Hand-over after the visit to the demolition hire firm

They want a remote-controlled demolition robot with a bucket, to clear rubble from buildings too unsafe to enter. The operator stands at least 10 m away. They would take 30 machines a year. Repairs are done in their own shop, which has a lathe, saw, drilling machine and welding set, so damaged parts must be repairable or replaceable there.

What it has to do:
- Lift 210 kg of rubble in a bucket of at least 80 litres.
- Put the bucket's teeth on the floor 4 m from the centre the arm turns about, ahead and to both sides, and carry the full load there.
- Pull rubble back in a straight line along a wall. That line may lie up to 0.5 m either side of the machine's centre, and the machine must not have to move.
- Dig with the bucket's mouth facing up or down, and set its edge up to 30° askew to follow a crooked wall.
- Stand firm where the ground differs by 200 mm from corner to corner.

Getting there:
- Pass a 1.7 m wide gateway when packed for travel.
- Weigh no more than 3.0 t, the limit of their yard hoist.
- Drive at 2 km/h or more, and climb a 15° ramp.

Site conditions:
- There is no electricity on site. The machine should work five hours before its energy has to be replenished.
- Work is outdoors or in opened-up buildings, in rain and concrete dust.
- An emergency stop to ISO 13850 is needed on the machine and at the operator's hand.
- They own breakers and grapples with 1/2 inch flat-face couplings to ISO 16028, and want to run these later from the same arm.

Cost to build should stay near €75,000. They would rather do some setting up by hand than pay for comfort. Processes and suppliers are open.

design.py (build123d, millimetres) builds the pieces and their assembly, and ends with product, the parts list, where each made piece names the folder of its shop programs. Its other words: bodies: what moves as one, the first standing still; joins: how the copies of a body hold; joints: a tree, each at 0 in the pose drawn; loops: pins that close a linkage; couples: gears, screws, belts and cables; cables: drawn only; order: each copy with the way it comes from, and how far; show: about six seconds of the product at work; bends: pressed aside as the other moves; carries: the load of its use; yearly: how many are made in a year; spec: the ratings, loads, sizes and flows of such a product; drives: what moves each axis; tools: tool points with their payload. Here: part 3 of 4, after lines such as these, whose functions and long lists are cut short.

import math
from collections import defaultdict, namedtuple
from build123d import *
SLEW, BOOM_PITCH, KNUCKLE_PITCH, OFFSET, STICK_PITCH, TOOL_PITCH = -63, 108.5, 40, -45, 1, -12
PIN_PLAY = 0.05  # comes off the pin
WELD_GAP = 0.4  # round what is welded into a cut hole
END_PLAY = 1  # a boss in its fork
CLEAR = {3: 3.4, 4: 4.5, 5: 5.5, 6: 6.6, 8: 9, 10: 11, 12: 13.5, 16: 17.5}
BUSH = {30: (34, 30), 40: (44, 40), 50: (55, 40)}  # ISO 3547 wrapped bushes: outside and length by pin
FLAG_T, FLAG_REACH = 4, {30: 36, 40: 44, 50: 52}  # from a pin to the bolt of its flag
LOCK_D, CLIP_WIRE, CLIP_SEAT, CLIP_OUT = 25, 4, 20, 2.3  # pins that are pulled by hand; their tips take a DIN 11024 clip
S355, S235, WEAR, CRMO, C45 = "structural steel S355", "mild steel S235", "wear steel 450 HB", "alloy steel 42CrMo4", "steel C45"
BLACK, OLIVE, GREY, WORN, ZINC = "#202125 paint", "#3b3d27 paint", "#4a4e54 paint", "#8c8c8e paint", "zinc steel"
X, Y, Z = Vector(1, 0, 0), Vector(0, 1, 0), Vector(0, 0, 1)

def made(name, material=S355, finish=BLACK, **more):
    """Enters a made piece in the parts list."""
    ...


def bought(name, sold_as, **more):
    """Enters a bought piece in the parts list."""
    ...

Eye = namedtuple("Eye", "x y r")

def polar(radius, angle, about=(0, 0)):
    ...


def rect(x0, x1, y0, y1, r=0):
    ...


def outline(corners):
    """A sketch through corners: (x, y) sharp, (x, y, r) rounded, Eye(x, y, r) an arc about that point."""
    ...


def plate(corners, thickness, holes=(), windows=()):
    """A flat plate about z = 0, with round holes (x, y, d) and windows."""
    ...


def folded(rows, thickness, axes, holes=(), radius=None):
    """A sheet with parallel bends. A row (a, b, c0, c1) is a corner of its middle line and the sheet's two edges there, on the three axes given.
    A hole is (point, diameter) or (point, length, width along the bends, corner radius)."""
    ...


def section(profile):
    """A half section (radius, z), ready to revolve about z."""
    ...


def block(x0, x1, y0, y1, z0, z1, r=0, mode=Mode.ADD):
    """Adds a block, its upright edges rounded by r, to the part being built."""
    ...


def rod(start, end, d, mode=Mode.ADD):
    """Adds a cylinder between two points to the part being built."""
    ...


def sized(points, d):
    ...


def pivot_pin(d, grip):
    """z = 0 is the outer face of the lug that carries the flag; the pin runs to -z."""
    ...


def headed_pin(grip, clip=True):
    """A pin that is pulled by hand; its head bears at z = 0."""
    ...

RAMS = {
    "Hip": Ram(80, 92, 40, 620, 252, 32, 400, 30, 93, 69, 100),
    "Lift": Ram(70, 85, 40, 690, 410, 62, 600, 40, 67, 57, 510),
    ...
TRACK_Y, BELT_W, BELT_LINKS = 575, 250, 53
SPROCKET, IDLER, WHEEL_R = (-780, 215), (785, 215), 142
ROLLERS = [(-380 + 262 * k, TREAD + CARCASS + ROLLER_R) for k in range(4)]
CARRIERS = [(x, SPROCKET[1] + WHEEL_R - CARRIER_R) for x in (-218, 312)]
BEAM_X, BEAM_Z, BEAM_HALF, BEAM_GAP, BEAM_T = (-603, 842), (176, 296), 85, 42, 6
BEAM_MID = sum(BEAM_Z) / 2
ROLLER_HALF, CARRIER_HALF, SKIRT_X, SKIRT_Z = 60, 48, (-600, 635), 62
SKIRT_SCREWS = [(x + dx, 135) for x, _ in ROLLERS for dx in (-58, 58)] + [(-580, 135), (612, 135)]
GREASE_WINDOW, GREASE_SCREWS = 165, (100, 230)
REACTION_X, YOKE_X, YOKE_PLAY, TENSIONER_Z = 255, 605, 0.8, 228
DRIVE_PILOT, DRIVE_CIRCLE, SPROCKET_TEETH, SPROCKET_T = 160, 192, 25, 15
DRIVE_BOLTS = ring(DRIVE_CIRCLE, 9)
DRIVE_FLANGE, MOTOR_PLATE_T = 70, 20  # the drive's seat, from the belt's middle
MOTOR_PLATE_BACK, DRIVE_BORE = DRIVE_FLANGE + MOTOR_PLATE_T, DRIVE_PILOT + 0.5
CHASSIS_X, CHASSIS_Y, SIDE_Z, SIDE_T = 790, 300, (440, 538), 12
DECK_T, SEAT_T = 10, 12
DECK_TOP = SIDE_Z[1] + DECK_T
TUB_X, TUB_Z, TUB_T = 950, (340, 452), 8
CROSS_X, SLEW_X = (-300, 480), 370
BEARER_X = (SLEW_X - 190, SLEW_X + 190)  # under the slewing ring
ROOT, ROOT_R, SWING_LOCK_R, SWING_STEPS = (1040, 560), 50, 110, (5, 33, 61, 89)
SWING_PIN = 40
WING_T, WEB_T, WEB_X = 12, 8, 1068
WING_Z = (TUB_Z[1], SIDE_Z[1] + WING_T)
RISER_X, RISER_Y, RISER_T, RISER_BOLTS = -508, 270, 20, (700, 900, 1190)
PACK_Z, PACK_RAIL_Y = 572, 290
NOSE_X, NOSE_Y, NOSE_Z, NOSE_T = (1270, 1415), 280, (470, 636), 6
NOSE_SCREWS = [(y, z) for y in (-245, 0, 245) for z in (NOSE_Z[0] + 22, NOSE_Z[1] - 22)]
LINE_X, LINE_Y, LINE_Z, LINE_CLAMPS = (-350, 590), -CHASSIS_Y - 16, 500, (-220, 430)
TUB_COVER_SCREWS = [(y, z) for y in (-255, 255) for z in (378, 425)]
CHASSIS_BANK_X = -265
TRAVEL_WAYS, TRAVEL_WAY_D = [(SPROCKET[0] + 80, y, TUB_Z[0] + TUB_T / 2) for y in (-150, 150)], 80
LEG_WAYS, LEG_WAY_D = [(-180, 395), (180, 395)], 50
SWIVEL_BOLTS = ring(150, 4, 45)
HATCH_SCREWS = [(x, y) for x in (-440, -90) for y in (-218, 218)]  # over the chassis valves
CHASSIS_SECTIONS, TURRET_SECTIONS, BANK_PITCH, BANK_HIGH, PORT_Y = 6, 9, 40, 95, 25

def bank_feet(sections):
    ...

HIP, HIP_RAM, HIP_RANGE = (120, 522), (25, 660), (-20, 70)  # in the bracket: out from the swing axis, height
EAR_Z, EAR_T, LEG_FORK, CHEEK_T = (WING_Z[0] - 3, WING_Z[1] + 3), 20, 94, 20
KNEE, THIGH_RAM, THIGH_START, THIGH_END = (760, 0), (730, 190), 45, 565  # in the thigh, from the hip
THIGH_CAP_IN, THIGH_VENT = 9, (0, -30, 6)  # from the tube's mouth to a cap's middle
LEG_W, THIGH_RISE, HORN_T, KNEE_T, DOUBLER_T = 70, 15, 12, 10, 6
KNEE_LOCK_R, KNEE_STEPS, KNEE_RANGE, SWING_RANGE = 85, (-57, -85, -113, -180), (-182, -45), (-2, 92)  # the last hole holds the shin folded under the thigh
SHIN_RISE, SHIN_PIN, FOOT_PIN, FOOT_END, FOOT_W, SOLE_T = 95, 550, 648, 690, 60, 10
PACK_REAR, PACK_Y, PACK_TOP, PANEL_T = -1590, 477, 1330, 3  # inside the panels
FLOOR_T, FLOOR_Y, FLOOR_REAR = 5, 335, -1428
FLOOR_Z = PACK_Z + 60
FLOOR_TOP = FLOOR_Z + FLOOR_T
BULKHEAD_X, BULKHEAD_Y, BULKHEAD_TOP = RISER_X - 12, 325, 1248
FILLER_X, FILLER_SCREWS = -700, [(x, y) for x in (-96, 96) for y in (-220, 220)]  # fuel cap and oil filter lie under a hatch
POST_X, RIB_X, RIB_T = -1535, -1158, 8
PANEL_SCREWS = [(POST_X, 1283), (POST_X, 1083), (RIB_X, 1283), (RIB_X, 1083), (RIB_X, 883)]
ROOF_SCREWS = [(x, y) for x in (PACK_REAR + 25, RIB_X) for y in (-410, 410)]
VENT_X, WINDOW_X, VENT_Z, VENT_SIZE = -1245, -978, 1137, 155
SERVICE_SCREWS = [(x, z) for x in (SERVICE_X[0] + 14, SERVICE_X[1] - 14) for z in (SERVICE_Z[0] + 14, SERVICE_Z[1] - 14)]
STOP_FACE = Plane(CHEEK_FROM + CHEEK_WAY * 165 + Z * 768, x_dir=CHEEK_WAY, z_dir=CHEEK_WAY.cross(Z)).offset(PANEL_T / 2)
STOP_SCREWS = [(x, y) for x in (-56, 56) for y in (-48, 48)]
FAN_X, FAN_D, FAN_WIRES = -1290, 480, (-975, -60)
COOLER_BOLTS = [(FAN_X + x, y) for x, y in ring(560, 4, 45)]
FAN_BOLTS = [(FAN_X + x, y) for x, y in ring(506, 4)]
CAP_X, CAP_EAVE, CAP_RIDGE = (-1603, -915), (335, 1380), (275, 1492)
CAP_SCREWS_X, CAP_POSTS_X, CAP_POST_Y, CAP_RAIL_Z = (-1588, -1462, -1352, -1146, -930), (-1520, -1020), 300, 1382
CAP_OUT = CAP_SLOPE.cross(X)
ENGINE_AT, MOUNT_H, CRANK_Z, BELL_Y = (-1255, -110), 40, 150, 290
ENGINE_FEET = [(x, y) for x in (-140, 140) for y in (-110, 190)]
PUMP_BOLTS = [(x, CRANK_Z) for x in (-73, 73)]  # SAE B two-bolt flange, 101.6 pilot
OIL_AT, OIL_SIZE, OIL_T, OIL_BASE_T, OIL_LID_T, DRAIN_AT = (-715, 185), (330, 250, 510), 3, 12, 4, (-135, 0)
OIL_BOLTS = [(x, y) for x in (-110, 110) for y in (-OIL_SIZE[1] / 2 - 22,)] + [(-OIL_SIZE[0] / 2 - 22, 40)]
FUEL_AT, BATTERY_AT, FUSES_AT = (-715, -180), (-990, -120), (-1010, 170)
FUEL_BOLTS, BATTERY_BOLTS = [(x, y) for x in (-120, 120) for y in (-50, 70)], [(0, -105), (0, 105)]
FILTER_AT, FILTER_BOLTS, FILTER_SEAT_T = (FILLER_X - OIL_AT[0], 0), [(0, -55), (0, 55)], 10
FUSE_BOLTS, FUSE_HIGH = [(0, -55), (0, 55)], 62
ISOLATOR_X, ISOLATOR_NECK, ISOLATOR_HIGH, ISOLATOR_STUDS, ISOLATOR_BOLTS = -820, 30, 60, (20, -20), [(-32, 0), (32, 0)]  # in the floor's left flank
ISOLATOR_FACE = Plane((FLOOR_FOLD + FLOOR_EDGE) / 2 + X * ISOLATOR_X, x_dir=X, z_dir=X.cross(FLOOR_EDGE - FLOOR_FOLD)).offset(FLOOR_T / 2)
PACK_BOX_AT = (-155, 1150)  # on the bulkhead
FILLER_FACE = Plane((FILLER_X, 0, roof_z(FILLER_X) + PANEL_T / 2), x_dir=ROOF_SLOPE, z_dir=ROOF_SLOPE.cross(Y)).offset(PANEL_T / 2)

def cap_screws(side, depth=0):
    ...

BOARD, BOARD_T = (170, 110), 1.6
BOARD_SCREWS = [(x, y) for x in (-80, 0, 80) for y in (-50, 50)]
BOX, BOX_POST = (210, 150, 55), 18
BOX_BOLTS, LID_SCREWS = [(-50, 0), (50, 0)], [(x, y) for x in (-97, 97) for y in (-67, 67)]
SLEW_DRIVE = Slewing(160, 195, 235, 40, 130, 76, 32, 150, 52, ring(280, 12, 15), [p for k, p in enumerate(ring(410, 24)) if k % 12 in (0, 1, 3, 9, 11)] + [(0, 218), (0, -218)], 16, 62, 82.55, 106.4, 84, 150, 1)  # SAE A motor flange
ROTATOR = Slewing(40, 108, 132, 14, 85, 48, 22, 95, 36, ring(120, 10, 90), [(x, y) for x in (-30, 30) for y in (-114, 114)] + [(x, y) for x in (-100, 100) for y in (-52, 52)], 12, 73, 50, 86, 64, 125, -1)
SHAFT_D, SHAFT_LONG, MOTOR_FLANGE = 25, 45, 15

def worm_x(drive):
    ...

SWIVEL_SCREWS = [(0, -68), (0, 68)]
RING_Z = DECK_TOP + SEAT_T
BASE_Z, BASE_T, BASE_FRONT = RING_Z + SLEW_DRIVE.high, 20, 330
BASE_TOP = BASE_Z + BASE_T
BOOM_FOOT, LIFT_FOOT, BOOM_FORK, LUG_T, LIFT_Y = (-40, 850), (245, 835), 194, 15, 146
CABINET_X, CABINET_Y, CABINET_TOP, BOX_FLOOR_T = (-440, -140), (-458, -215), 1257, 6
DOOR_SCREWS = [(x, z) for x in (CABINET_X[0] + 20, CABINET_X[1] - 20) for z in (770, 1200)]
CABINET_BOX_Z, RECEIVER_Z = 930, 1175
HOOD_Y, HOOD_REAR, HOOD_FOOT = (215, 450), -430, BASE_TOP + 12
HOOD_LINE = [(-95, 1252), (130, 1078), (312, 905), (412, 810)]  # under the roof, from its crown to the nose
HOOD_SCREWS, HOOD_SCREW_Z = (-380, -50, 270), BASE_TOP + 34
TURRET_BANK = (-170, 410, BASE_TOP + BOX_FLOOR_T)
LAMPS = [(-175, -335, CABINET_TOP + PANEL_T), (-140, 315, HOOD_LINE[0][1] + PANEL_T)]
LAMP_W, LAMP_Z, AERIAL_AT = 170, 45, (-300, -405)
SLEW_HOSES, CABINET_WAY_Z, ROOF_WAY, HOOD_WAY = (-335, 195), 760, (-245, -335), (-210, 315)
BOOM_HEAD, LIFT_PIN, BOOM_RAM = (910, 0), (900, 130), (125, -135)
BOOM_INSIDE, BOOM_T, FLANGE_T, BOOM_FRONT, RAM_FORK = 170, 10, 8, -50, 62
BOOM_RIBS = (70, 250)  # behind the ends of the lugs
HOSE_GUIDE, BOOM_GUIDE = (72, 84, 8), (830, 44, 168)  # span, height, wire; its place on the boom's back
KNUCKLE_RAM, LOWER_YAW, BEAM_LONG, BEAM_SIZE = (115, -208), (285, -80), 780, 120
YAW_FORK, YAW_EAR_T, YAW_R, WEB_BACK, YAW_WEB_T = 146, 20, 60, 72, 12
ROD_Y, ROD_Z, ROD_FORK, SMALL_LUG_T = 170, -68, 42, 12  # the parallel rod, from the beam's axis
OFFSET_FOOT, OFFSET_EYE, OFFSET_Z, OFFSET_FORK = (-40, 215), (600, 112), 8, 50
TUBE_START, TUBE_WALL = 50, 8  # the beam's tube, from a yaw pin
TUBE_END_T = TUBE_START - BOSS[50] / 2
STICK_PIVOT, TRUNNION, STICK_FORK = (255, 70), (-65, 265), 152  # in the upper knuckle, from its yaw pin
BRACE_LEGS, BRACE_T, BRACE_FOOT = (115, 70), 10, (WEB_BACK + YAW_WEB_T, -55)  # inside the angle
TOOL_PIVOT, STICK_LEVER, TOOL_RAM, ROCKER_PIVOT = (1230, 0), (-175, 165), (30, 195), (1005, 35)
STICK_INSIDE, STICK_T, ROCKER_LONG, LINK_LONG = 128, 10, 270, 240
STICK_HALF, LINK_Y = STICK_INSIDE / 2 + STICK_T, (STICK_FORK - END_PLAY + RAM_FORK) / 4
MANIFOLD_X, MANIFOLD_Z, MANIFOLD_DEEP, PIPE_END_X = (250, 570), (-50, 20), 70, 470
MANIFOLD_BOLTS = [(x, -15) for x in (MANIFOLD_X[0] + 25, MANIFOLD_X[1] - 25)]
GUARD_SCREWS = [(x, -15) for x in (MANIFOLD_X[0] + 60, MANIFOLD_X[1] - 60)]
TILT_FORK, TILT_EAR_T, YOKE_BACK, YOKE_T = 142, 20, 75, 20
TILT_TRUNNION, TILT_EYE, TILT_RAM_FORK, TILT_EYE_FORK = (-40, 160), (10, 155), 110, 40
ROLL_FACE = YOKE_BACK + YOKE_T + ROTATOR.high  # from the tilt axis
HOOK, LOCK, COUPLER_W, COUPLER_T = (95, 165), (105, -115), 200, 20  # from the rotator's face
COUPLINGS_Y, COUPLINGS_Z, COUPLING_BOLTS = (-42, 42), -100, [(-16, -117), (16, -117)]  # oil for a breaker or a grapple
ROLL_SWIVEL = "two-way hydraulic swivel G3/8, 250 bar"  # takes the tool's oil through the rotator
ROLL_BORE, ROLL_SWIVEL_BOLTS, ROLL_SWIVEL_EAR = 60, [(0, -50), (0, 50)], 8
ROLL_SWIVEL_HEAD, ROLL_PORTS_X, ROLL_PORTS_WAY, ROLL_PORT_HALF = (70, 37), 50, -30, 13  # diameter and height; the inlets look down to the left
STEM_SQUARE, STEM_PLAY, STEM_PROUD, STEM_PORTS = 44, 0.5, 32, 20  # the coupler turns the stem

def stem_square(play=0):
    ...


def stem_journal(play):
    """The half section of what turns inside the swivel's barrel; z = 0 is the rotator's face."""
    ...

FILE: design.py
@bought("Roll swivel barrel", ROLL_SWIVEL, material="steel", finish=ZINC, grams=2300)
def make_roll_swivel_barrel():
    seat, (head, high), bore = ROLL_FACE - YOKE_BACK, ROLL_SWIVEL_HEAD, stem_journal(PIN_PLAY)
    with BuildPart() as part:
        rod(xz(bore[0]), (0, 0, seat), ROLL_BORE - 2)
        rod((0, 0, seat), (0, 0, seat + high), head)
        block(-12, 12, -60, 60, seat, seat + ROLL_SWIVEL_EAR, 8)
        revolve(section(bore), Axis.Z, mode=Mode.SUBTRACT)
        with Locations(ROLL_SWIVEL_BOLTS):
            Hole(CLEAR[8] / 2)
    return part.part


@bought("Roll swivel stem", ROLL_SWIVEL, material="steel", finish=ZINC, grams=1700)
def make_roll_swivel_stem():
    journal, tip = stem_journal(0), -COUPLER_T - STEM_PROUD
    with BuildPart() as part:
        revolve(section(journal), Axis.Z)
        extrude(outline(stem_square()).moved(Pos(0, 0, tip)), amount=journal[0][1] - tip, dir=Z)
    return part.part


@made("Coupler plate")
def make_coupler_plate():
    return plate(rect(-COUPLER_W / 2 - 12, COUPLER_W / 2 + 12, -135, 135, 20), COUPLER_T, [*sized(ROTATOR.ring_bolts, CLEAR[12]), *sized(COUPLING_BOLTS, 6)], [stem_square(STEM_PLAY)])


@bought("Tool couplings", "block with two flat-face quick couplings 1/2 inch, ISO 16028, 250 bar", material="steel", finish=BLACK, grams=900)
def make_tool_couplings():
    with BuildPart() as part:
        block(-60, 60, -135, COUPLINGS_Z, 0, 30, 3)
        for y in COUPLINGS_Y:
            rod((y, COUPLINGS_Z, 15), (y, -72, 15), 26)
        with Locations(COUPLING_BOLTS):
            Hole(CLEAR[6] / 2)
    return part.part


@made("Coupler hook", WEAR)
def make_coupler_hook():
    (x, z), r = HOOK, 20.3
    corners = [(COUPLER_T, -120), Eye(*LOCK, 40), (x + 48, z - 30, 30), (x + 45, z + 30, 8), (x + r, z + 30), (x + r, z - r, 20), (x - r, z - r, 20), (x - r, z + 45, 6), (45, z + 45, 15), (COUPLER_T, 120)]
    return plate(corners, LUG_T, [(*LOCK, LOCK_D)])


@made("Coupler lock", CRMO, ZINC)
def make_coupler_lock():
    return headed_pin(COUPLER_W + END_PLAY + 2 * LUG_T)


# ================================================================ bucket, in the coupler's frame
BOWL, BOWL_R, BOWL_ARC, BUCKET_W, SHELL_T = (568, 160), 350, (212, 357), 514, 8  # the shell's centre, outer radius and ends
BACK_LONG, LIP_LONG, LIP_T, TOOTH_W, TOOTH_PITCH = 238, 165, 20, 40, 158
BACK_FOOT = polar(BOWL_R, BOWL_ARC[0], BOWL)
BACK_TOP = polar(BACK_LONG, BOWL_ARC[0] - 90, BACK_FOOT)
LIP_FOOT = polar(BOWL_R, BOWL_ARC[1], BOWL)
LIP_TOP = polar(LIP_LONG, BOWL_ARC[1] + 90, LIP_FOOT)
SIDE_NOTCH = (773, 187)
BACK_BEAM, BACK_BEAM_T = (200, 50), 6  # along the back, and into the bucket


@made("Bucket shell", S355, WORN)
def make_bucket_shell():
    with BuildPart() as part:
        with BuildSketch(Plane.XZ):
            with BuildLine():
                ends = []
                for r in (BOWL_R, BOWL_R - SHELL_T):
                    arc = CenterArc(BOWL, r, BOWL_ARC[0], BOWL_ARC[1] - BOWL_ARC[0])
                    back = PolarLine(arc @ 0, BACK_LONG, BOWL_ARC[0] - 90)
                    ends.append((arc @ 1, back @ 1))
                for outer, inner in zip(*ends):
                    Line(outer, inner)
            make_face()
        extrude(amount=BUCKET_W / 2, both=True)
    return part.part


@made("Bucket beam", S355, WORN)
def make_bucket_beam():
    """A channel inside the back, which closes it to a box between ears and sides."""
    low, high, deep = BACK_BEAM_T / 2, BACK_BEAM[0] - BACK_BEAM_T / 2, BACK_BEAM_T / 2 - BACK_BEAM[1]
    return folded([(*p, -BUCKET_W / 2, BUCKET_W / 2) for p in ((low, 0), (low, deep), (high, deep), (high, 0))], BACK_BEAM_T, (X, Z, Y))


@made("Bucket side", S355, "#5c5f65 paint")
def make_bucket_side():
    with BuildPart() as part:
        with BuildSketch():
            with BuildLine():
                CenterArc(BOWL, BOWL_R, BOWL_ARC[0], BOWL_ARC[1] - BOWL_ARC[0])
                Polyline(LIP_FOOT, LIP_TOP, SIDE_NOTCH, BACK_TOP, BACK_FOOT)
            make_face()
        extrude(amount=SHELL_T / 2, both=True)
    return part.part


@made("Side cutter", WEAR, "#5c5f65 paint")
def make_side_cutter():
    return plate([BACK_TOP, BACK_FOOT, (300, -45), (800, 112), LIP_FOOT, LIP_TOP, SIDE_NOTCH], 6, windows=[[(262, 118, 5), (296, 15, 5), (535, 105, 5), (528, 128, 5)]])


@made("Bucket lip", WEAR, WORN)
def make_bucket_lip():
    return plate(rect(0, LIP_LONG, -BUCKET_W / 2, BUCKET_W / 2), LIP_T)


@made("Tooth", WEAR, WORN)
def make_tooth():
    """x along the lip from its root, y into the bucket from the lip's outer face."""
    return plate([(20, 0), (20, -6), (150, -20, 40), (300, -6, 3), (300, 4, 3), (175, 48, 30), (95, LIP_T + 8), (95, LIP_T + 1.5), (LIP_LONG + 2, LIP_T + 1.5), (LIP_LONG + 2, 0)], TOOTH_W)


@made("Bucket ear", S355, "#3c3d40 paint")
def make_bucket_ear():
    return plate([Eye(*HOOK, 40), Eye(*LOCK, 38), polar(25, BOWL_ARC[0], BACK_FOOT), BACK_FOOT, BACK_TOP], LUG_T, [(*HOOK, 40 + WELD_GAP), (*LOCK, LOCK_D)])


@made("Bucket shaft", S355, WORN)
def make_bucket_shaft():
    with BuildPart() as part:
        Cylinder(20, COUPLER_W + 2 * LUG_T + 20)
        chamfer(part.edges().filter_by(GeomType.CIRCLE), 1)
    return part.part


# ================================================================ pivot pins: diameter, and width over the lugs
PINS = {
    "Swing pin": (SWING_PIN, EAR_Z[1] - EAR_Z[0] + 2 * EAR_T),
    "Hip pin": (30, LEG_FORK + 2 * CHEEK_T),
    "Knee pin": (30, LEG_FORK + 2 * KNEE_T),
    "Horn pin": (30, LEG_W + 2 * HORN_T),
    "Lift pin": (40, RAMS["Lift"].base_width + END_PLAY + 2 * LUG_T),
    "Boom pin": (50, BOOM_FORK + 2 * LUG_T),
    "Boom ram pin": (40, RAM_FORK + 2 * LUG_T),
    "Knuckle ram pin": (40, BOOM_FORK + 2 * LUG_T),
    "Yaw pin": (50, YAW_FORK + 2 * YAW_EAR_T),
    "Rod pin": (30, ROD_FORK + 2 * SMALL_LUG_T),
    "Offset pin": (30, OFFSET_FORK + 2 * SMALL_LUG_T),
    "Elbow pin": (50, STICK_FORK + 2 * LUG_T),
    "Trunnion pin": (40, LUG_T + 23),
    "Stick ram pin": (40, 2 * STICK_HALF),
    "Tool pin": (40, STICK_FORK + 2 * LUG_T),
    "Tilt trunnion pin": (30, SMALL_LUG_T + 19),
    "Tilt eye pin": (30, TILT_EYE_FORK + 2 * SMALL_LUG_T),
}


@made("Swing pin", CRMO, "steel")
def make_swing_pin():
    return pivot_pin(*PINS["Swing pin"])


@made("Hip pin", CRMO, "steel")
def make_hip_pin():
    return pivot_pin(*PINS["Hip pin"])


@made("Knee pin", CRMO, "steel")
def make_knee_pin():
    return pivot_pin(*PINS["Knee pin"])


@made("Horn pin", CRMO, "steel")
def make_horn_pin():
    return pivot_pin(*PINS["Horn pin"])


@made("Lift pin", CRMO, "steel")
def make_lift_pin():
    return pivot_pin(*PINS["Lift pin"])


@made("Boom pin", CRMO, "steel")
def make_boom_pin():
    return pivot_pin(*PINS["Boom pin"])


@made("Boom ram pin", CRMO, "steel")
def make_boom_ram_pin():
    return pivot_pin(*PINS["Boom ram pin"])


@made("Knuckle ram pin", CRMO, "steel")
def make_knuckle_ram_pin():
    return pivot_pin(*PINS["Knuckle ram pin"])


@made("Yaw pin", CRMO, "steel")
def make_yaw_pin():
    return pivot_pin(*PINS["Yaw pin"])


@made("Rod pin", CRMO, "steel")
def make_rod_pin():
    return pivot_pin(*PINS["Rod pin"])


@made("Offset pin", CRMO, "steel")
def make_offset_pin():
    return pivot_pin(*PINS["Offset pin"])


@made("Elbow pin", CRMO, "steel")
def make_elbow_pin():
    return pivot_pin(*PINS["Elbow pin"])


@made("Trunnion pin", CRMO, "steel")
def make_trunnion_pin():
    return pivot_pin(*PINS["Trunnion pin"])


@made("Stick ram pin", CRMO, "steel")
def make_stick_ram_pin():
    return pivot_pin(*PINS["Stick ram pin"])


@made("Tool pin", CRMO, "steel")
def make_tool_pin():
    return pivot_pin(*PINS["Tool pin"])


@made("Tilt trunnion pin", CRMO, "steel")
def make_tilt_trunnion_pin():
    return pivot_pin(*PINS["Tilt trunnion pin"])


@made("Tilt eye pin", CRMO, "steel")
def make_tilt_eye_pin():
    return pivot_pin(*PINS["Tilt eye pin"])


# ================================================================ where the pieces stand, what joins them, and in which order they come
PLACES, BODIES, JOINS = defaultdict(list), defaultdict(list, chassis=[]), []
JOINTS, LOOPS, COUPLES, BENDS, DRIVES, GROUPS = [], [], [], [], [], []


def upright(y=0, at=(0, 0)):
    """A plate whose outline lies in x and z."""
    return Location((at[0], y, at[1]), (90, 0, 0))


def across(x, y=0, z=0):
    """A plate whose outline lies in y and z."""
    return facing((x, y, z), X, Y)


def facing(point, normal, x_dir=None):
    return Plane(tuple(point), x_dir=x_dir, z_dir=normal).location


def pitched(at, angle):
    return Location((at[0], 0, at[1]), (0, -angle, 0))


def xz(at, y=0):
    return Vector(at[0], y, at[1])


def spot(frame, point=(0, 0, 0)):
    return (frame * Pos(Vector(point))).position


def heading(frame, way):
    return spot(frame, way) - frame.position


def hinge(name, on, moves, frame, at, axis, limits=None, kind="hinge", **more):
    JOINTS.append({"name": name, "type": kind, "on": on, "moves": moves, "at": tuple(spot(frame, at)), "axis": tuple(heading(frame, axis)), **({"range": list(limits)} if limits else {}), **more})


def drive(joint, by, rated, peak, speed):
    # A cylinder's ratings are for 200 and 250 bar at mid stroke; toward the ends its lever is shorter
    # Every drive counts as braked: a holding valve keeps each cylinder, a self-locking worm slew and roll, a brake the travel motors
    DRIVES.append({"joint": joint, "by": list(by), "rated": rated, "peak": peak, "speed": speed, "brake": True})


class Group:
    """Pieces that are put together aside. Places and ways are given in its frame."""

    def __init__(self, name, body, frame=Location()):
        self.name, self.body, self.frame, self.steps = name, body, frame, []

    def place(self, piece, at=Location(), body=None):
        PLACES[piece].append(self.frame * at)
        copy = f"{piece}-{len(PLACES[piece])}"
        BODIES[body or self.body].append(copy)
        return copy

    def step(self, copies, way, travel, **more):
        if self.steps and way is not None:
            more |= {"from": tuple(heading(self.frame, Vector(way).normalized())), "travel": travel}
        self.steps.append({"put": list(copies), **more})

    def put(self, piece, at=Location(), way=Z, weld=(), body=None, travel=300, join="weld", **more):
        copy = self.place(piece, at, body)
        self.step([copy], way, travel, **more)
        JOINS.extend([copy, other, join] for other in ([weld] if isinstance(weld, str) else weld))
        return copy

    def pair(self, piece, y, weld=(), at=(0, 0), way=None):
        """Two upright plates, their middles at -y and y."""
        return [self.put(piece, upright(s * y, at), way or Y * s, weld) for s in (-1, 1)]

    def collars(self, piece, y, at, sides):
        for s, side in zip((-1, 1), sides):
            self.put(piece, upright(s * y, at), Y * s, side)
        return sides

    def unit(self, parts, at, way, travel=300):
        """A bought unit: its pieces, each with the body that it moves with."""
        copies = [self.place(piece, at, body) for piece, body in parts]
        self.step(copies, way, travel)
        return copies

    def aside(self, name, at=Location(), body=None):
        return Group(name, body or self.body, self.frame * at)

    def fit(self, group, way, travel=600):
        """Brings a group in; way is in that group's frame."""
        GROUPS.append({"group": group.name, "steps": group.steps})
        self.step([f"@{group.name}"], heading(self.frame.inverse() * group.frame, way), travel)

    def screws(self, piece, points, normal, at=Location(), body=None):
        """Screws whose heads bear at the points, in the frame at. Each goes in with medium thread locker."""
        length = int(piece.rpartition("x")[2])
        return [self.put(piece, at * facing(Vector(p), normal), heading(at, normal), body=body, travel=length + 5) for p in points]

    def nuts(self, sheet, points, normal, at=Location()):
        """Clinch nuts, pressed into the back of a sheet."""
        for p in points:
            self.put("Clinch nut", at * facing(Vector(p), normal), heading(at, normal), sheet, travel=8, join="press")

    def bushes(self, d, seat, centre, axis, fork):
        """One bush in a short boss, or one at each end of a long one."""
        out = (fork - END_PLAY - BUSH[d][1]) / 2 - 1
        for s in (-1, 1) if out > BUSH[d][1] / 2 else (0,):
            self.put(f"Bush {d}", facing(Vector(centre) + axis * s * out, axis), axis * (s or 1), seat, travel=60, join="press")

    def pin(self, piece, centre, out, angle, thin=False, face=None, body=None):
        """A pivot pin with its welded flag on the side out, and the flag's bolt."""
        d, grip = PINS[piece]
        tail = xz(polar(1, angle)) if out.Y else Vector(polar(1, angle))
        at = facing(Vector(centre) + out * (face or grip / 2), out, tail)
        flagged = self.aside(f"{piece} {len(PLACES[piece]) + 1}".lower(), at, body)
        flagged.put(f"Flag {d}", Pos(0, 0, FLAG_T / 2), Z, flagged.put(piece), travel=20)
        self.fit(flagged, Z, grip + 15)
        self.screws("Bolt M8x12" if thin else "Bolt M8x16", [(FLAG_REACH[d], 0, FLAG_T)], Z, at, body)

    def cylinder(self, kind, name, holder, foot, mover, eye, axis, path=(Z * 600,)):
        """A cylinder from a point of one group to a point of another; seen along axis from its foot, the valve is on the right. Gives its barrel and rod."""
        ram, a, b, pin = RAMS[kind], spot(holder.frame, foot), spot(mover.frame, eye), heading(holder.frame, axis)
        frame, out = facing(a, (b - a).cross(pin), b - a), (b - a).length - ram.closed
        at, barrel, piston = self.frame.inverse() * frame, f"{name} barrel", f"{name} rod"
        copies = [self.place(f"{kind} barrel", at, barrel), self.place(f"{kind} rod", at * Pos(out, 0, 0), piston), self.place(f"{kind} valve", at, barrel)]
        self.step(copies, None, 0, path=[tuple(heading(frame, move)) for move in path])
        hinge(barrel, holder.body, barrel, frame, (0, 0, 0), Y)
        hinge(piston, barrel, piston, frame, (ram.nose, 0, 0), X, (-out, ram.stroke - out), "slide")
        LOOPS.append({"between": [piston, mover.body], "at": tuple(b), "axis": tuple(pin)})
        CYLINDERS[name] = (Group(name, barrel, frame), ram)
        return copies[:2]


CYLINDERS = {}
robot = Group("robot", "chassis")


def track_beam(side):
    beam = robot.aside(f"{'right' if side < 0 else 'left'} track beam", Pos(0, side * TRACK_Y, 0))
    inner = beam.put("Track channel", Location((0, 0, BEAM_MID), (90 + 90 * side, 0, 0)))
    reaction = beam.put("Reaction plate", across(REACTION_X - 7.5), Y * side, inner)
    outer = beam.put("Track channel", Location((0, 0, BEAM_MID), (90 - 90 * side, 0, 0)), Y * side, reaction)
    end = beam.put("Beam end", across(BEAM_X[0] - 6), -X, [inner, outer])
    beam.put("Motor plate", upright(-side * (DRIVE_FLANGE + MOTOR_PLATE_T / 2), SPROCKET), -X, end)
    for s, channel in ((-side, inner), (side, outer)):
        beam.put("Roller plate", upright(s * (ROLLER_HALF + 5)), -Z, channel)
        for at in CARRIERS:
            beam.put("Carrier lug", upright(s * (CARRIER_HALF + 5), at), Z, channel)
    return beam, inner

def weld_chassis():
    frame = robot.aside("chassis frame")
    tub = frame.put("Tub")
    beams = [frame.put("Cross beam", Location((x, 0, TUB_Z[0] - 75), (0, 0, 90)), -Z, tub) for x in CROSS_X]
    for s in (-1, 1):
        frame.put("Tub frame", across(s * (TUB_X + 4)), X * s, tub)
    frame.put("Drawbar", upright(), -Z, tub)
    sides = frame.pair("Chassis side", CHASSIS_Y - SIDE_T / 2, tub)
    bearers = [frame.put("Deck bearer", across(x), Z, tub) for x in BEARER_X]
    deck = frame.put("Deck", Pos(0, 0, DECK_TOP - DECK_T / 2), Z, sides + bearers)
    frame.put("Ring seat", Pos(SLEW_X, 0, DECK_TOP + SEAT_T / 2), Z, deck)
    roots = []
    for end in (1, -1):
        wing = frame.aside(f"{'front' if end > 0 else 'rear'} wing", Rot(0, 0, 90 - 90 * end))
        bottom = wing.put("Wing bottom", Pos(0, 0, WING_Z[0] + WING_T / 2))
        webs = [wing.put("Wing inner web", weld=bottom), wing.put("Wing outer web", across(WEB_X), Z, bottom)]
        ribs = wing.pair("Wing rib", CHASSIS_Y - SIDE_T, [bottom, *webs], way=Z)
        top = wing.put("Wing top", Pos(0, 0, WING_Z[1] - WING_T / 2), Z, webs + ribs)
        for s in (-1, 1):
            centre = (ROOT[0], s * ROOT[1], sum(EAR_Z) / 2)
            roots.append((wing.put("Root boss", Pos(centre), Z, [top, bottom]), spot(wing.frame, centre)))
        if end > 0:
            nose = wing.put("Nose", way=X, weld=wing.pair("Nose arm", 170, webs[1], way=X))
            wing.put("Nose lid", Pos(0, 0, NOSE_Z[1] + 2), Z, nose)
        else:
            wing.pair("Pack pad", PACK_RAIL_Y, top, (1000, 0), Z)
        frame.fit(wing, X)
        JOINS.extend([[top, deck, "weld"], [bottom, tub, "weld"], *([bottom, side, "weld"] for side in sides), *([webs[0], side, "weld"] for side in sides)])
    for s in (-1, 1):
        post = frame.put("Riser post", facing((RISER_X + RISER_T / 2, s * RISER_Y, 0), X * s, Y * s), Z, deck)
        frame.put("Riser gusset", upright(s * (RISER_Y + 22)), Y * s, [post, deck])
        beam, inner = track_beam(s)
        frame.fit(beam, Y * s)
        JOINS.extend([inner, cross, "weld"] for cross in beams)
    for seat, centre in roots:
        frame.bushes(SWING_PIN, seat, centre, Z, EAR_Z[1] - EAR_Z[0])
    for p in TRAVEL_WAYS:
        frame.put("Floor grommet", Pos(p), -Z, travel=25)
    frame.put("Chassis valves", Pos(CHASSIS_BANK_X, 0, TUB_Z[0] + TUB_T))
    frame.screws("Bolt M8x20", bank_feet(CHASSIS_SECTIONS), -Z, Pos(CHASSIS_BANK_X, 0, TUB_Z[0]))
    frame.put("Deck hatch", Pos(0, 0, DECK_TOP + 1.5))
    frame.screws("Button screw M8x12", HATCH_SCREWS, Z, Pos(0, 0, DECK_TOP + 3))
    for s in (-1, 1):
        frame.put("Tub cover", across(s * (TUB_X + 10)), -X if s < 0 else Y, travel=1000)
        frame.screws("Button screw M8x12", [(s * (TUB_X + 12), *p) for p in TUB_COVER_SCREWS], X * s)
        for p in LEG_WAYS:
            frame.put("Cover grommet", across(s * (TUB_X + 10), *p), X * s, travel=20)
    frame.put("Nose plate", across(NOSE_X[1] + 1.5), X)
    frame.screws("Button screw M6x10", [(NOSE_X[1] + 3, *p) for p in NOSE_SCREWS], X)
    wall = facing((0, -CHASSIS_Y, LINE_Z), -Y, X)
    for x in LINE_CLAMPS:
        frame.put("Pipe clamp", wall * Pos(x, 0, 0), -Y)
    pipe = frame.put("Steel line", wall * Pos(0, 0, 16), -Y)
    for x in LINE_CLAMPS:
        frame.put("Pipe clamp cap", wall * Pos(x, 0, 0), -Y, pipe, join="clamp")
    frame.screws("Cap screw M6x40", [(x, -CHASSIS_Y - 30, LINE_Z + dz) for x in LINE_CLAMPS for dz in (-16, 16)], -Y)
    for s in (-1, 1):
        fit_track(frame, s)
    robot.fit(frame, Z)


def fit_track(frame, side):
    name, y, out = "right" if side < 0 else "left", side * TRACK_Y, Y * side
    yoke = frame.aside(f"{name} idler", Pos(0, y, 0))
    yoke.pair("Yoke arm", 48, yoke.put("Yoke bridge", across(YOKE_X + 7.5)), way=X)
    yoke.put("Tensioner", facing((REACTION_X, 0, TENSIONER_Z), X, Z), -X)
    yoke.screws("Bolt M10x30", [(YOKE_X + 15, 0, TENSIONER_Z + dz) for dz in (-22, 22)], X)
    wheel = yoke.aside(f"{name} idler wheel", upright(0, IDLER), f"{name} idler")
    idler = wheel.put("Idler")
    for s in (-1, 1):
        wheel.put("Bush 40", Pos(0, 0, s * BUSH[40][1] / 2), Z * s, idler, join="press")
    yoke.fit(wheel, X)
    yoke.put("Idler axle", upright(0, IDLER), out)
    frame.fit(yoke, X, 700)  # the yoke slides in the beam, and the belt holds it against the tensioner
    hinge(wheel.body, "chassis", wheel.body, wheel.frame, (0, 0, 0), -Z)
    for piece, centres, half, way in (("Roller", ROLLERS, ROLLER_HALF, -Z), ("Carrier", CARRIERS, CARRIER_HALF, Z)):
        for k, at in enumerate(centres, 1):
            body = f"{name} {piece.lower()} {k}"
            frame.unit([(f"{piece} axle", None), (piece, body)], upright(y, at), way)
            for s in (-1, 1):
                frame.screws("Bolt M12x25", [xz(at, y + s * (half + 10))], Y * s)
            hinge(body, "chassis", body, Location(), xz(at, y), Y)
    hub, body = facing(xz(SPROCKET, y), out, X), f"{name} track"
    motor = frame.unit([("Travel motor", None), ("Travel hub", body)], hub, out)
    frame.screws("Bolt M12x35", [(*p, -MOTOR_PLATE_BACK) for p in DRIVE_BOLTS], -Z, hub)
    sprocket = frame.put("Sprocket", hub, out, body=body)
    frame.screws("Cap screw M12x30", [(*p, SPROCKET_T / 2) for p in DRIVE_BOLTS], Z, hub, body)
    belt = frame.put("Belt", upright(y), None, in_place="wound")  # it is endless, and is levered over the slackened idler
    frame.put("Skirt", upright(y + side * (ROLLER_HALF + 13)), out)
    frame.screws("Button screw M8x16", [xz(p, y + side * (ROLLER_HALF + 16)) for p in SKIRT_SCREWS], out)
    frame.put("Grease cover", upright(y + side * (BEAM_HALF + 2), (0, BEAM_MID)), out)
    frame.screws("Button screw M6x10", [(x, y + side * (BEAM_HALF + 4), BEAM_MID) for x in GREASE_SCREWS], out)
    hinge(body, "chassis", body, Location(), xz(SPROCKET, y), Y)
    COUPLES.append({"follows": wheel.body, "drive": body, "between": [idler, sprocket], "belt": belt})  # the belt runs round, and turns rollers and carriers too
    drive(body, motor, 1800, 2200, 260)  # 2.5 km/h


def fit_leg(name, end, side, swing, hole):
    toe = Vector(KNEE) + Vector(FOOT_END + SOLE_T, SHIN_RISE - FOOT_W / 2).rotate(Axis.Z, KNEE_STEPS[hole])
    hip = -math.degrees(math.asin(HIP[1] / toe.length) + math.atan2(toe.Y, toe.X))  # the toe stands on the floor
    out = polar(1, swing)
    bracket = robot.aside(f"{name} bracket", facing((end * ROOT[0], side * ROOT[1], 0), Z, (end * out[0], side * out[1], 0)), f"{name} bracket")
    web = bracket.put("Bracket web", across(ROOT_R + 10))
    ears = [bracket.put("Lower ear", Pos(0, 0, EAR_Z[0] - EAR_T / 2), -X, web), bracket.put("Upper ear", Pos(0, 0, EAR_Z[1] + EAR_T / 2), -X, web)]
    bracket.pair("Bracket cheek", (LEG_FORK + CHEEK_T) / 2, [web, *ears])

    thigh = bracket.aside(f"{name} thigh", pitched(HIP, hip), f"{name} thigh")
    tube = thigh.put("Thigh tube", Pos(0, 0, THIGH_RISE))
    for s, x in ((-1, THIGH_START), (1, THIGH_END)):
        thigh.put("Thigh cap", across(x - s * THIGH_CAP_IN, 0, THIGH_RISE), X * s, tube)
    seat = thigh.put("Leg boss", upright(), Y, thigh.pair("Hip doubler", (LEG_W + DOUBLER_T) / 2, tube))
    for s, horn in zip((-1, 1), thigh.pair("Thigh horn", (LEG_W + HORN_T) / 2, tube)):
        thigh.put("Knee plate", upright(s * (LEG_FORK + KNEE_T) / 2), Y * s, horn)
    thigh.bushes(30, seat, (0, 0, 0), Y, LEG_FORK)

    shin = thigh.aside(f"{name} shin", pitched(KNEE, KNEE_STEPS[hole]), f"{name} shin")
    tube = shin.put("Shin tube", Pos(0, 0, SHIN_RISE))
    seat = shin.put("Leg boss", upright(), Y, shin.pair("Shin cheek", (LEG_W + DOUBLER_T) / 2, tube))
    shin.pair("Shin collar", (LEG_W + DOUBLER_T) / 2, tube, (SHIN_PIN, SHIN_RISE))
    shin.put("Shin handle", Pos(400, 0, SHIN_RISE + LEG_W / 2), Z, tube)
    shin.bushes(30, seat, (0, 0, 0), Y, LEG_FORK)
    foot = shin.aside(f"{name} foot", Pos(0, 0, SHIN_RISE))
    foot.put("Sole", across(FOOT_END + SOLE_T / 2), X, foot.put("Foot tube"))
    shin.fit(foot, X)  # with its lock pulled, it slides to one of three holes
    for piece, x, half in (("Foot lock", SHIN_PIN, LEG_W / 2 + DOUBLER_T), ("Toe pin", FOOT_PIN, FOOT_W / 2)):
        shin.put(piece, facing((x, -half, SHIN_RISE), -Y, Z), -Y)
        shin.put("R clip", facing((x, half + CLIP_OUT, SHIN_RISE), -Y, -Z), Z)

    robot.fit(bracket, X)
    on_robot = Group(name, bracket.body, bracket.frame)
    on_robot.steps = robot.steps
    on_robot.pin("Swing pin", (0, 0, sum(EAR_Z) / 2), -Z, 0)
    swing_lock = bracket.aside(f"{name} swing lock", Location((-SWING_LOCK_R, 0, EAR_Z[1] + EAR_T), (0, 0, 90)), f"{name} swing lock")
    swing_pin = swing_lock.put("Swing lock")
    swing_lock.put("Lock handle", Pos(0, 0, 8), Z, swing_pin, travel=20)
    robot.fit(swing_lock, Z, 100)
    robot.fit(thigh, X)
    on_robot.pin("Hip pin", xz(HIP), Y, -90)
    ram = robot.cylinder("Hip", f"{name} hip", bracket, xz(HIP_RAM), thigh, xz(THIGH_RAM), Y)
    on_robot.pin("Hip pin", xz(HIP_RAM), Y, -90)
    on_robot = in_place(thigh)
    on_robot.pin("Horn pin", xz(THIGH_RAM), Y, -125, thin=True)
    robot.fit(shin, Z)
    on_robot.pin("Knee pin", xz(KNEE), Y, 90, thin=True)
    lock_at = polar(KNEE_LOCK_R, KNEE_STEPS[hole], KNEE)
    knee_lock = thigh.aside(f"{name} knee lock", facing(xz(lock_at, LEG_FORK / 2 + KNEE_T), Y, X + Z), f"{name} knee lock")
    knee_pin = knee_lock.put("Knee lock")
    knee_lock.put("Lock handle", Pos(0, 0, 8), Z, knee_pin, travel=20)
    robot.fit(knee_lock, Z, 150)
    clip = in_place(knee_lock.aside("clip", Pos(0, 0, -LEG_FORK - 2 * KNEE_T - CLIP_OUT), f"{name} knee clip"))
    BENDS.append([clip.put("R clip", way=-X, travel=60), knee_pin])

    hinge(f"{name} swing", "chassis", bracket.body, bracket.frame, (0, 0, sum(EAR_Z) / 2), Z * end * side, [a - swing for a in SWING_RANGE],
          after={swing_lock.body: 50}, holds_by=[swing_pin, f"Wing top-{1 if end > 0 else 2}"])
    hinge(swing_lock.body, bracket.body, swing_lock.body, swing_lock.frame, (0, 0, 0), Z, (0, 50), "slide", loose=True)
    hinge(f"{name} hip", bracket.body, thigh.body, thigh.frame, (0, 0, 0), -Y, [round(a - hip, 1) for a in HIP_RANGE])
    hinge(f"{name} knee", thigh.body, shin.body, shin.frame, (0, 0, 0), -Y, [a - KNEE_STEPS[hole] for a in KNEE_RANGE],
          after={f"{name} hip": 25, knee_lock.body: 130}, holds_by=[knee_pin, f"Shin cheek-{len(PLACES['Shin cheek'])}"])
    hinge(knee_lock.body, thigh.body, knee_lock.body, knee_lock.frame, (0, 0, 0), Z, (0, 130), "slide", comes_out=True, after={clip.body: 150})
    hinge(clip.body, knee_lock.body, clip.body, clip.frame, (0, 0, 0), -X, (0, 150), "slide", comes_out=True)
    drive(f"{name} hip", ram, 15000, 19000, 10)
    return bracket


def in_place(group):
    """Work on the robot itself, in a group's frame and on its body."""
    there = Group(group.name, group.body, group.frame)
    there.steps = robot.steps
    return there


def board_box(host, name, at, wall):
    box = host.aside(name, at)
    box.put("Board box")
    box.put("Driver board", Pos(0, 0, BOX_POST))
    box.screws("Cap screw M3x8", BOARD_SCREWS, Z, Pos(0, 0, BOX_POST + BOARD_T))
    box.put("Box lid", Pos(0, 0, BOX[2] + 1.5))
    box.screws("Cap screw M4x12", LID_SCREWS, Z, Pos(0, 0, BOX[2] + 3))
    host.fit(box, Z, 300)
    host.screws("Bolt M8x20" if wall > 6 else "Bolt M8x12", BOX_BOLTS, -Z, at * Pos(0, 0, -wall))
    return box


def fit_power_pack():
    pack = robot.aside("power pack")
    floor = pack.put("Pack floor")
    rails = [pack.put("Pack rail", Pos(0, s * PACK_RAIL_Y, PACK_Z + 30), -Z, floor) for s in (-1, 1)]
    pack.put("Bulkhead", across(BULKHEAD_X + 6), X, [floor, *rails])
    rear = pack.put("Pack rear wall", way=-X, weld=floor)
    pack.pair("Pack post", PACK_Y - RIB_T / 2, rear)
    for turn in (0, 180):
        pack.put("Pack rib", Location((RIB_X, 0, 0), (0, 0, turn)), Z, floor)
    pack.nuts(rear, ROOF_SCREWS[:2], -Z, Pos(0, 0, PACK_TOP - PANEL_T))
    pack.put("Isolator", ISOLATOR_FACE.location, ISOLATOR_FACE.z_dir, travel=100)
    pack.screws("Bolt M8x16", ISOLATOR_BOLTS, -Z, ISOLATOR_FACE.offset(-FLOOR_T).location)
    pack.put("Fuse box", Pos(*FUSES_AT, FLOOR_TOP), travel=750)
    pack.put("Fuel tank", Pos(*FUEL_AT, FLOOR_TOP), travel=750)
    pack.put("Battery", Pos(*BATTERY_AT, FLOOR_TOP), travel=750)
    box = board_box(pack, "chassis controller", facing((BULKHEAD_X, *PACK_BOX_AT), -X, Y), 12)

    engine = pack.aside("engine", Pos(*ENGINE_AT, FLOOR_TOP + MOUNT_H))
    engine.put("Engine")
    engine.put("Pump", facing((0, BELL_Y, CRANK_Z), Y, -X), Y)
    engine.screws("Cap screw M12x35", [xz(p, BELL_Y + 15) for p in PUMP_BOLTS], Y)
    for foot in ENGINE_FEET:
        engine.put("Engine mount", Pos(*foot, -MOUNT_H), -Z)
        engine.screws("Bolt M10x20", [(*foot, 10)], Z)
    pack.fit(engine, Z, 800)
    tank = pack.aside("oil tank", Pos(*OIL_AT, FLOOR_TOP + OIL_BASE_T))
    base = tank.put("Oil tank base", Pos(0, 0, -OIL_BASE_T / 2))
    walls = [tank.put("Oil tank wall", weld=base)]
    walls.append(tank.put("Oil tank wall", Rot(0, 0, 180), -X - Y, [base, *walls]))
    lid = tank.put("Oil tank lid", Pos(0, 0, OIL_SIZE[2] + OIL_LID_T / 2), Z, walls)
    on_lid = Pos(*FILTER_AT, OIL_SIZE[2] + OIL_LID_T + FILTER_SEAT_T)
    tank.put("Filter seat", on_lid * Pos(0, 0, -FILTER_SEAT_T / 2), Z, lid)
    tank.put("Drain plug", facing((*DRAIN_AT, -OIL_BASE_T), -Z), -Z, travel=20)
    tank.put("Oil filter", on_lid, travel=500)
    tank.screws("Bolt M8x16", FILTER_BOLTS, Z, on_lid * Pos(0, 0, 8))
    pack.fit(tank, Z, 800)
    pack.screws("Bolt M10x20", ENGINE_FEET, -Z, Pos(*ENGINE_AT, FLOOR_Z))
    for at, feet in ((OIL_AT, OIL_BOLTS), (FUEL_AT, FUEL_BOLTS), (BATTERY_AT, BATTERY_BOLTS), (FUSES_AT, FUSE_BOLTS)):
        pack.screws("Bolt M8x16", feet, -Z, Pos(*at, FLOOR_Z))

    roof, top = pack.aside("roof"), Pos(0, 0, PACK_TOP + PANEL_T)
    sheet = roof.put("Pack roof")
    for s in (1, -1):
        posts = [roof.put("Cap post", top * facing((x, s * CAP_POST_Y, 0), Y, Z), Z, sheet) for x in CAP_POSTS_X]
        rail = roof.put("Cap rail", Location((sum(CAP_X) / 2, 0, 0), (0, 0, 90 - 90 * s)), Z, posts)
        roof.nuts(rail, cap_screws(s, 2 * PANEL_T), -Vector(0, s * CAP_OUT.Y, CAP_OUT.Z))
    roof.nuts(sheet, FAN_BOLTS, -Z, Pos(0, 0, PACK_TOP))
    roof.nuts(sheet, FILLER_SCREWS, -Z, FILLER_FACE.offset(-PANEL_T).location)
    roof.put("Filler hatch", FILLER_FACE.offset(PANEL_T / 2).location)
    roof.screws("Button screw M6x10", FILLER_SCREWS, Z, FILLER_FACE.offset(PANEL_T).location)
    roof.put("Grommet", Pos(*FAN_WIRES, PACK_TOP + PANEL_T / 2), travel=20)
    fan = roof.unit([("Fan shroud", None), ("Fan wheel", "fan")], top * Pos(FAN_X, 0, 0), X, 800)
    roof.screws("Button screw M6x10", FAN_BOLTS, Z, top * Pos(0, 0, 3))
    roof.put("Cooler", Pos(FAN_X, 0, PACK_TOP), -Z)
    roof.screws("Button screw M8x16", COOLER_BOLTS, Z, top)
    roof.put("Cap")
    for s in (1, -1):
        roof.screws("Button screw M6x10", cap_screws(s), Vector(0, s * CAP_OUT.Y, CAP_OUT.Z))
    pack.fit(roof, Z)
    pack.screws("Button screw M6x10", ROOF_SCREWS, Z, top)
    hinge("fan", "chassis", "fan", top, (FAN_X, 0, 70), Z)
    DRIVES.append({"joint": "fan", "by": fan, "rated": 0.6, "peak": 1.5, "speed": 13000})

    panel, y, stop = pack.aside("right panel"), -PACK_Y - PANEL_T, STOP_FACE.location
    sheet = panel.put("Right panel")
    panel.nuts(sheet, [xz(p, -PACK_Y) for p in SERVICE_SCREWS], Y)
    panel.nuts(sheet, STOP_SCREWS, -Z, stop * Pos(0, 0, -PANEL_T))
    panel.put("Sight window", upright(2 - PACK_Y, (WINDOW_X, VENT_Z)), Y, sheet, join="glue")
    panel.put("Service cover", upright(y - PANEL_T / 2), -Y)
    panel.screws("Button screw M6x10", [xz(p, y - PANEL_T) for p in SERVICE_SCREWS], -Y)
    button = panel.aside("stop button", stop)
    button.put("Stop panel", Pos(0, 0, PANEL_T / 2))
    button.put("Stop plate", Pos(0, 0, PANEL_T + 0.5))
    button.unit([("Stop body", None), ("Stop head", None)], Pos(0, 0, PANEL_T + 1), Z)  # the head is pushed in, and latches
    button.put("Stop nut", Pos(0, 0, 2), -Z)
    button.put("Stop contacts", Pos(0, 0, PANEL_T + 1), -Z)
    panel.fit(button, Z)
    panel.screws("Button screw M6x10", STOP_SCREWS, Z, stop * Pos(0, 0, PANEL_T))
    pack.fit(panel, -Y)
    pack.put("Left panel", way=Y)
    for s in (-1, 1):
        pack.screws("Button screw M8x12", [xz(p, -s * y) for p in PANEL_SCREWS], Y * s)
    robot.fit(pack, Z, 900)
    robot.screws("Bolt M12x35", [(RISER_X + RISER_T, s * RISER_Y, z) for s in (-1, 1) for z in RISER_BOLTS], X)
    return box, engine


def slewing_drive(group, kind, unit, at, ring_body, joint, sense):
    """A slewing drive with its motor, put together aside; the housing moves with the group's body."""
    worm_body = f"{joint} worm"
    aside = group.aside(f"{joint} drive", at)
    flange = facing((worm_x(unit), unit.hand * unit.worm_half, unit.worm_z), Y * unit.hand, X)
    parts = [aside.place(f"{kind} housing"), aside.place(f"{kind} ring", body=ring_body), aside.place(f"{kind} worm", flange, worm_body)]
    aside.step(parts, None, 0)
    motor = aside.unit([(f"{kind} motor", None), (f"{kind} motor shaft", worm_body)], flange, Y * unit.hand)
    aside.screws("Cap screw M10x30", [(s * unit.motor_bolts / 2, 0, MOTOR_FLANGE) for s in (-1, 1)], Z, flange)
    hinge(worm_body, group.body, worm_body, aside.frame * flange, (0, 0, 0), Z)
    COUPLES.append({"follows": worm_body, "drive": joint, "ratio": sense * unit.ratio, "between": [parts[2], parts[1]], "unit": True})
    return aside, motor, aside.aside(f"{joint} motor", flange)


def fit_lamp(group, at, roof):
    group.put("Lamp guard", Pos(at), Z, roof)
    JOINS.append([*group.unit([("Lamp", None), ("Lamp lens", None)], Pos(at) * Pos(0, 0, LAMP_Z), X), "glue"])
    for s in (-1, 1):
        group.screws("Button screw M6x12", [(0, s * (LAMP_W / 2 + 4), LAMP_Z)], Y * s, Pos(at))


def fit_turret():
    turret = robot.aside("turret", Location((SLEW_X, 0, 0), (0, 0, SLEW)), "turret")
    hinge("slew", "chassis", "turret", turret.frame, (0, 0, RING_Z + 60), Z, (-180 - SLEW, 180 - SLEW))
    seat = Pos(SLEW_X, 0, RING_Z)
    robot.step([robot.place("Swivel stem", seat), turret.place("Swivel barrel", Pos(0, 0, RING_Z))], Z, 300)
    robot.screws("Bolt M10x25", SWIVEL_BOLTS, Z, seat * Pos(0, 0, 15))
    unit, motor, motor_frame = slewing_drive(turret, "Slew", SLEW_DRIVE, Pos(0, 0, RING_Z), "chassis", "slew", 1)
    PLACES["Slew ring"] = [seat]  # the ring keeps the chassis' heading
    robot.fit(unit, Z)
    robot.screws("Bolt M16x45", SLEW_DRIVE.ring_bolts, Z, seat * Pos(0, 0, 25))
    drive("slew", motor, 5000, 6200, 33)

    base = turret.put("Turret base", Pos(0, 0, BASE_Z + BASE_T / 2))
    cheek = (BOOM_FORK + LUG_T) / 2
    turret.collars("Pin collar", cheek, BOOM_FOOT, turret.pair("Turret cheek", cheek, base, way=Z))
    turret.pair("Lift lug", 2 * LIFT_Y - cheek, base, way=Z)
    turret.put("Turret apron", way=-Z, weld=base)  # stitched on once the base's underside is faced
    turret.put("Valve stand", upright(TURRET_BANK[1] + 4), Z, turret.put("Hood tray", weld=base))
    shell = turret.put("Cabinet shell", weld=turret.put("Cabinet floor", Pos(0, 0, BASE_TOP + BOX_FLOOR_T / 2), Z, base))
    for x, _ in DOOR_SCREWS[::2]:
        turret.put("Door strip", upright(CABINET_Y[0] + 3, (x, 0)), -Y, shell)
    fit_lamp(turret, LAMPS[0], turret.put("Cabinet roof", Pos(0, 0, CABINET_TOP + PANEL_T / 2), Z, shell))
    turret.put("Grommet", Pos(*ROOF_WAY, CABINET_TOP + PANEL_T / 2), travel=20)
    turret.put("Aerial", Pos(*AERIAL_AT, CABINET_TOP + PANEL_T))
    turret.screws("Bolt M8x12", [(*AERIAL_AT, CABINET_TOP)], -Z)
    wall = Pos(sum(CABINET_X) / 2, CABINET_Y[1] - PANEL_T, 0)
    box = board_box(turret, "arm controller", wall * facing((0, 0, CABINET_BOX_Z), -Y, -Z), PANEL_T)
    turret.put("Receiver", wall * upright(0, (0, RECEIVER_Z)), -Y)
    turret.screws("Bolt M8x12", [(x, PANEL_T, RECEIVER_Z) for x, _ in BOX_BOLTS], Y, wall)
    turret.put("Cabinet door", upright(CABINET_Y[0] - PANEL_T / 2), -Y)
    turret.screws("Button screw M6x10", [xz(p, CABINET_Y[0] - PANEL_T) for p in DOOR_SCREWS], -Y)
    bank = Pos(TURRET_BANK) * upright(0, (0, 260))
    turret.put("Turret valves", bank, Z)
    turret.screws("Bolt M8x20", bank_feet(TURRET_SECTIONS), -Z, bank * Pos(0, 0, -8))
    robot.fit(turret, Z)
    there = in_place(turret)
    there.screws("Bolt M16x40", SLEW_DRIVE.case_bolts, Z, Pos(0, 0, BASE_TOP))
    there.screws("Bolt M10x30", SWIVEL_SCREWS, Z, Pos(0, 0, BASE_TOP))
    return turret, box, turret.aside("turret valves", bank), motor_frame


def fit_hood(turret):
    hood = turret.aside("hood")
    walls = [hood.put("Hood inner wall")]
    walls.append(hood.put("Hood outer wall", way=Y, weld=walls))
    fit_lamp(hood, LAMPS[1], hood.put("Hood roof", weld=walls))
    hood.put("Grommet", Pos(*HOOD_WAY, HOOD_LINE[0][1] + PANEL_T / 2), travel=20)
    robot.fit(hood, Z)
    in_place(turret).screws("Button screw M6x10", [(x, HOOD_Y[1], HOOD_SCREW_Z) for x in HOOD_SCREWS], Y)


def fit_first_boom(turret):
    boom = turret.aside("first boom", pitched(BOOM_FOOT, BOOM_PITCH), "first boom")
    y = (BOOM_INSIDE + BOOM_T) / 2
    right = boom.put("Boom side", upright(-y))
    front = boom.put("Boom front", way=Y, weld=right)
    ribs = [boom.put("Boom rib", across(x), Z, [front, right]) for x in BOOM_RIBS]
    sides = [right, boom.put("Boom side", upright(y), Y, [front, *ribs])]
    boom.put("Hose guide", facing(BOOM_GUIDE, Z, Y), Z, boom.put("Boom back", weld=sides))
    boom.pair("Boom lug", (RAM_FORK + LUG_T) / 2, front, way=-Z)
    seats = [boom.put(piece, upright(0, at), Y, sides) for piece, at in (("Boom boss", (0, 0)), ("Boom boss", BOOM_HEAD), ("Lift boss", LIFT_PIN))]
    boom.bushes(50, seats[0], (0, 0, 0), Y, BOOM_FORK)
    boom.bushes(50, seats[1], xz(BOOM_HEAD), Y, BOOM_FORK)
    boom.bushes(40, seats[2], xz(LIFT_PIN), Y, 2 * LIFT_Y - RAMS["Lift"].eye_width)
    robot.fit(boom, X)
    in_place(turret).pin("Boom pin", xz(BOOM_FOOT), -Y, -90)
    hinge("first boom", "turret", boom.body, boom.frame, (0, 0, 0), -Y, (-86, 4))
    return boom


def fit_lift(turret, boom, side, *path):
    ram = robot.cylinder("Lift", f"{'right' if side < 0 else 'left'} lift", turret, xz(LIFT_FOOT, side * LIFT_Y), boom, xz(LIFT_PIN, side * LIFT_Y), -Y, path)
    in_place(turret).pin("Lift pin", xz(LIFT_FOOT, side * LIFT_Y), Y * side, -90)
    return ram


def fit_lift_shaft(boom, ram):
    there, end = in_place(boom), LIFT_Y + RAMS["Lift"].eye_width / 2 + 0.5
    there.put("Lift shaft", upright(0, LIFT_PIN), -Y, travel=400)
    for s in (-1, 1):
        there.put("Shaft cap", upright(s * (end + 4), LIFT_PIN), Y * s)
        there.screws("Bolt M12x25", [xz(LIFT_PIN, s * (end + 8))], Y * s)
    drive("first boom", ram, 32000, 40000, 15)


def yaw_fork(group, kind, frame, half, pivot):
    """Web and two ears between a knuckle's sides; frame stands on the yaw pin and looks along the beam."""
    web = group.put(f"{kind} web", frame * across(-WEB_BACK - YAW_WEB_T / 2))
    ears = [group.put(f"{kind} ear", frame * Pos(0, 0, s * (YAW_FORK + YAW_EAR_T) / 2), Z * s, web) for s in (-1, 1)]
    return group.collars("Pin collar", half + LUG_T / 2, pivot, group.pair(f"{kind} side", half + LUG_T / 2, [web, *ears]))


def level_lugs(group, piece, at, fork, wall, way=Y):
    for s in (-1, 1):
        group.put(piece, Pos(Vector(at) + Z * s * (fork + SMALL_LUG_T) / 2), way, wall)


def fit_second_boom(turret, boom):
    knuckle = boom.aside("lower knuckle", pitched(BOOM_HEAD, KNUCKLE_PITCH - BOOM_PITCH), "lower knuckle")
    yaw = xz(LOWER_YAW)
    sides = yaw_fork(knuckle, "Knuckle", Pos(yaw), BOOM_FORK / 2, (0, 0))
    shelves = [knuckle.put("Knuckle shelf", Pos(0, 0, yaw.Z + OFFSET_Z + s * (OFFSET_FORK + SMALL_LUG_T) / 2), -X, ["Knuckle web-1", *sides]) for s in (-1, 1)]
    knuckle.pair("Knuckle lug", (RAM_FORK + LUG_T) / 2, ["Knuckle web-1", shelves[0]], way=-Z)
    level_lugs(knuckle, "Lower rod lug", yaw + Z * ROD_Z, ROD_FORK, sides[1])
    level_lugs(knuckle, "Offset foot lug", yaw + Z * OFFSET_Z, OFFSET_FORK, sides[1])

    beam = knuckle.aside("offset beam", Location(yaw, (0, 0, OFFSET)), "offset beam")
    tube = beam.put("Offset tube")
    level_lugs(beam, "Offset eye lug", Z * OFFSET_Z, OFFSET_FORK, tube)
    parallel = knuckle.aside("parallel rod", Location(yaw + Vector(0, ROD_Y, ROD_Z), (0, 0, OFFSET)), "parallel rod")
    bar, seats = parallel.put("Parallel rod"), []
    for x, turn in ((0, 0), (BEAM_LONG, 180)):
        end = beam.put("Offset end", Location((x, 0, 0), (0, 0, turn)) * across(TUBE_START - TUBE_END_T / 2), Z, tube)
        straps = [beam.put("Offset strap", Location((x, 0, s * (BEAM_SIZE / 2 + 5)), (0, 0, turn)), Z * s, [tube, end]) for s in (-1, 1)]
        seats.append((x, beam.put("Yaw boss", Pos(x, 0, 0), Z, [*straps, end]), parallel.put("Rod boss", Pos(x, 0, 0), Z, bar)))
    for x, in_beam, in_rod in seats:
        beam.bushes(50, in_beam, (x, 0, 0), Z, YAW_FORK)
        parallel.bushes(30, in_rod, (x, 0, 0), Z, ROD_FORK)

    elbow = beam.aside("upper knuckle", Location((BEAM_LONG, 0, 0), (0, 0, -OFFSET)), "upper knuckle")
    sides = yaw_fork(elbow, "Elbow", Rot(0, 0, 180), STICK_FORK / 2, STICK_PIVOT)
    elbow.put("Elbow brace", pitched(BRACE_FOOT, math.degrees(math.atan2(*BRACE_LEGS))), X, ["Elbow web-1", *sides])
    level_lugs(elbow, "Upper rod lug", Z * ROD_Z, ROD_FORK, sides[1])

    hinge("second boom", boom.body, knuckle.body, knuckle.frame, (0, 0, 0), -Y, (-6, 95))
    ram = robot.cylinder("Knuckle", "second boom", boom, xz(BOOM_RAM), knuckle, xz(KNUCKLE_RAM), -Y)
    in_place(boom).pin("Boom ram pin", xz(BOOM_RAM), -Y, 100)
    robot.fit(knuckle, X)
    lower, upper = in_place(knuckle), in_place(elbow)
    lower.pin("Boom pin", (0, 0, 0), -Y, -30)
    lower.pin("Knuckle ram pin", xz(KNUCKLE_RAM), -Y, 110)
    drive("second boom", ram, 21000, 26000, 20)
    robot.fit(beam, X)
    lower.pin("Yaw pin", yaw, Z, 180)
    robot.fit(elbow, X)
    upper.pin("Yaw pin", (0, 0, 0), Z, 0)
    robot.fit(parallel, Y)
    lower.pin("Rod pin", yaw + Vector(0, ROD_Y, ROD_Z), -Z, -130)
    upper.pin("Rod pin", (0, ROD_Y, ROD_Z), -Z, -50)
    hinge("offset", knuckle.body, beam.body, beam.frame, (0, 0, 0), Z, (-46 - OFFSET, 45 - OFFSET))
    hinge("upper yaw", beam.body, elbow.body, elbow.frame, (0, 0, 0), Z)
    hinge("parallel rod", knuckle.body, parallel.body, parallel.frame, (0, 0, 0), Z)
    LOOPS.append({"between": [parallel.body, elbow.body], "at": tuple(spot(elbow.frame, (0, ROD_Y, ROD_Z))), "axis": tuple(heading(elbow.frame, Z))})
    foot, eye = yaw + Vector(*OFFSET_FOOT, OFFSET_Z), (*OFFSET_EYE, OFFSET_Z)
    ram = robot.cylinder("Offset", "offset", knuckle, foot, beam, eye, -Z)
    lower.pin("Offset pin", foot, Z, -125)
    in_place(beam).pin("Offset pin", eye, Z, -150)
    drive("offset", ram, 7000, 9000, 20)
    return knuckle, beam, elbow


def fit_stick(elbow):
    stick = elbow.aside("stick", pitched(STICK_PIVOT, STICK_PITCH - KNUCKLE_PITCH), "stick")
    y = STICK_HALF - STICK_T / 2
    right = stick.put("Stick side", upright(-y))
    flanges = [stick.put(piece, way=Y, weld=right) for piece in ("Stick top", "Stick bottom")]
    sides = [right, stick.put("Stick side", upright(y), Y, flanges)]
    for s, side in zip((-1, 1), sides):
        for at in (STICK_LEVER, TOOL_RAM):
            stick.put("Stick spacer", upright(s * (STICK_INSIDE + RAM_FORK) / 4, at), Z, side)
    stick.put("Hose guide", facing((-20, -STICK_HALF, 132), -Y, Z), -Y, right)
    pivots = (("Stick boss", 50, (0, 0)), ("Nose boss", 40, ROCKER_PIVOT), ("Nose boss", 40, TOOL_PIVOT))
    seats = [stick.put(piece, upright(0, at), Y, sides) for piece, _, at in pivots]
    for seat, (_, d, at) in zip(seats, pivots):
        stick.bushes(d, seat, xz(at), Y, STICK_FORK)
    for s in (-1, 1):
        wall = facing((sum(MANIFOLD_X) / 2, s * STICK_HALF, sum(MANIFOLD_Z) / 2), Y * s, X)
        stick.put("Manifold", wall, Y * s)
        stick.screws("Cap screw M8x60", [xz(p, s * (STICK_HALF + 50)) for p in MANIFOLD_BOLTS], Y * s)
        stick.put("Manifold guard", wall, Y * s)
        stick.screws("Button screw M6x12", [xz(p, s * (STICK_HALF + MANIFOLD_DEEP + 4)) for p in GUARD_SCREWS], Y * s)
    robot.fit(stick, X)
    in_place(elbow).pin("Elbow pin", xz(STICK_PIVOT), -Y, 200)
    hinge("stick", elbow.body, stick.body, stick.frame, (0, 0, 0), -Y, (-80, 30))
    ram = robot.cylinder("Stick", "stick", elbow, xz(TRUNNION), stick, xz(STICK_LEVER), Y)
    for s in (-1, 1):
        in_place(elbow).pin("Trunnion pin", xz(TRUNNION), Y * s, -55, face=STICK_FORK / 2 + LUG_T)
    in_place(stick).pin("Stick ram pin", xz(STICK_LEVER), -Y, -15, thin=True)
    drive("stick", ram, 15000, 19000, 25)
    return stick
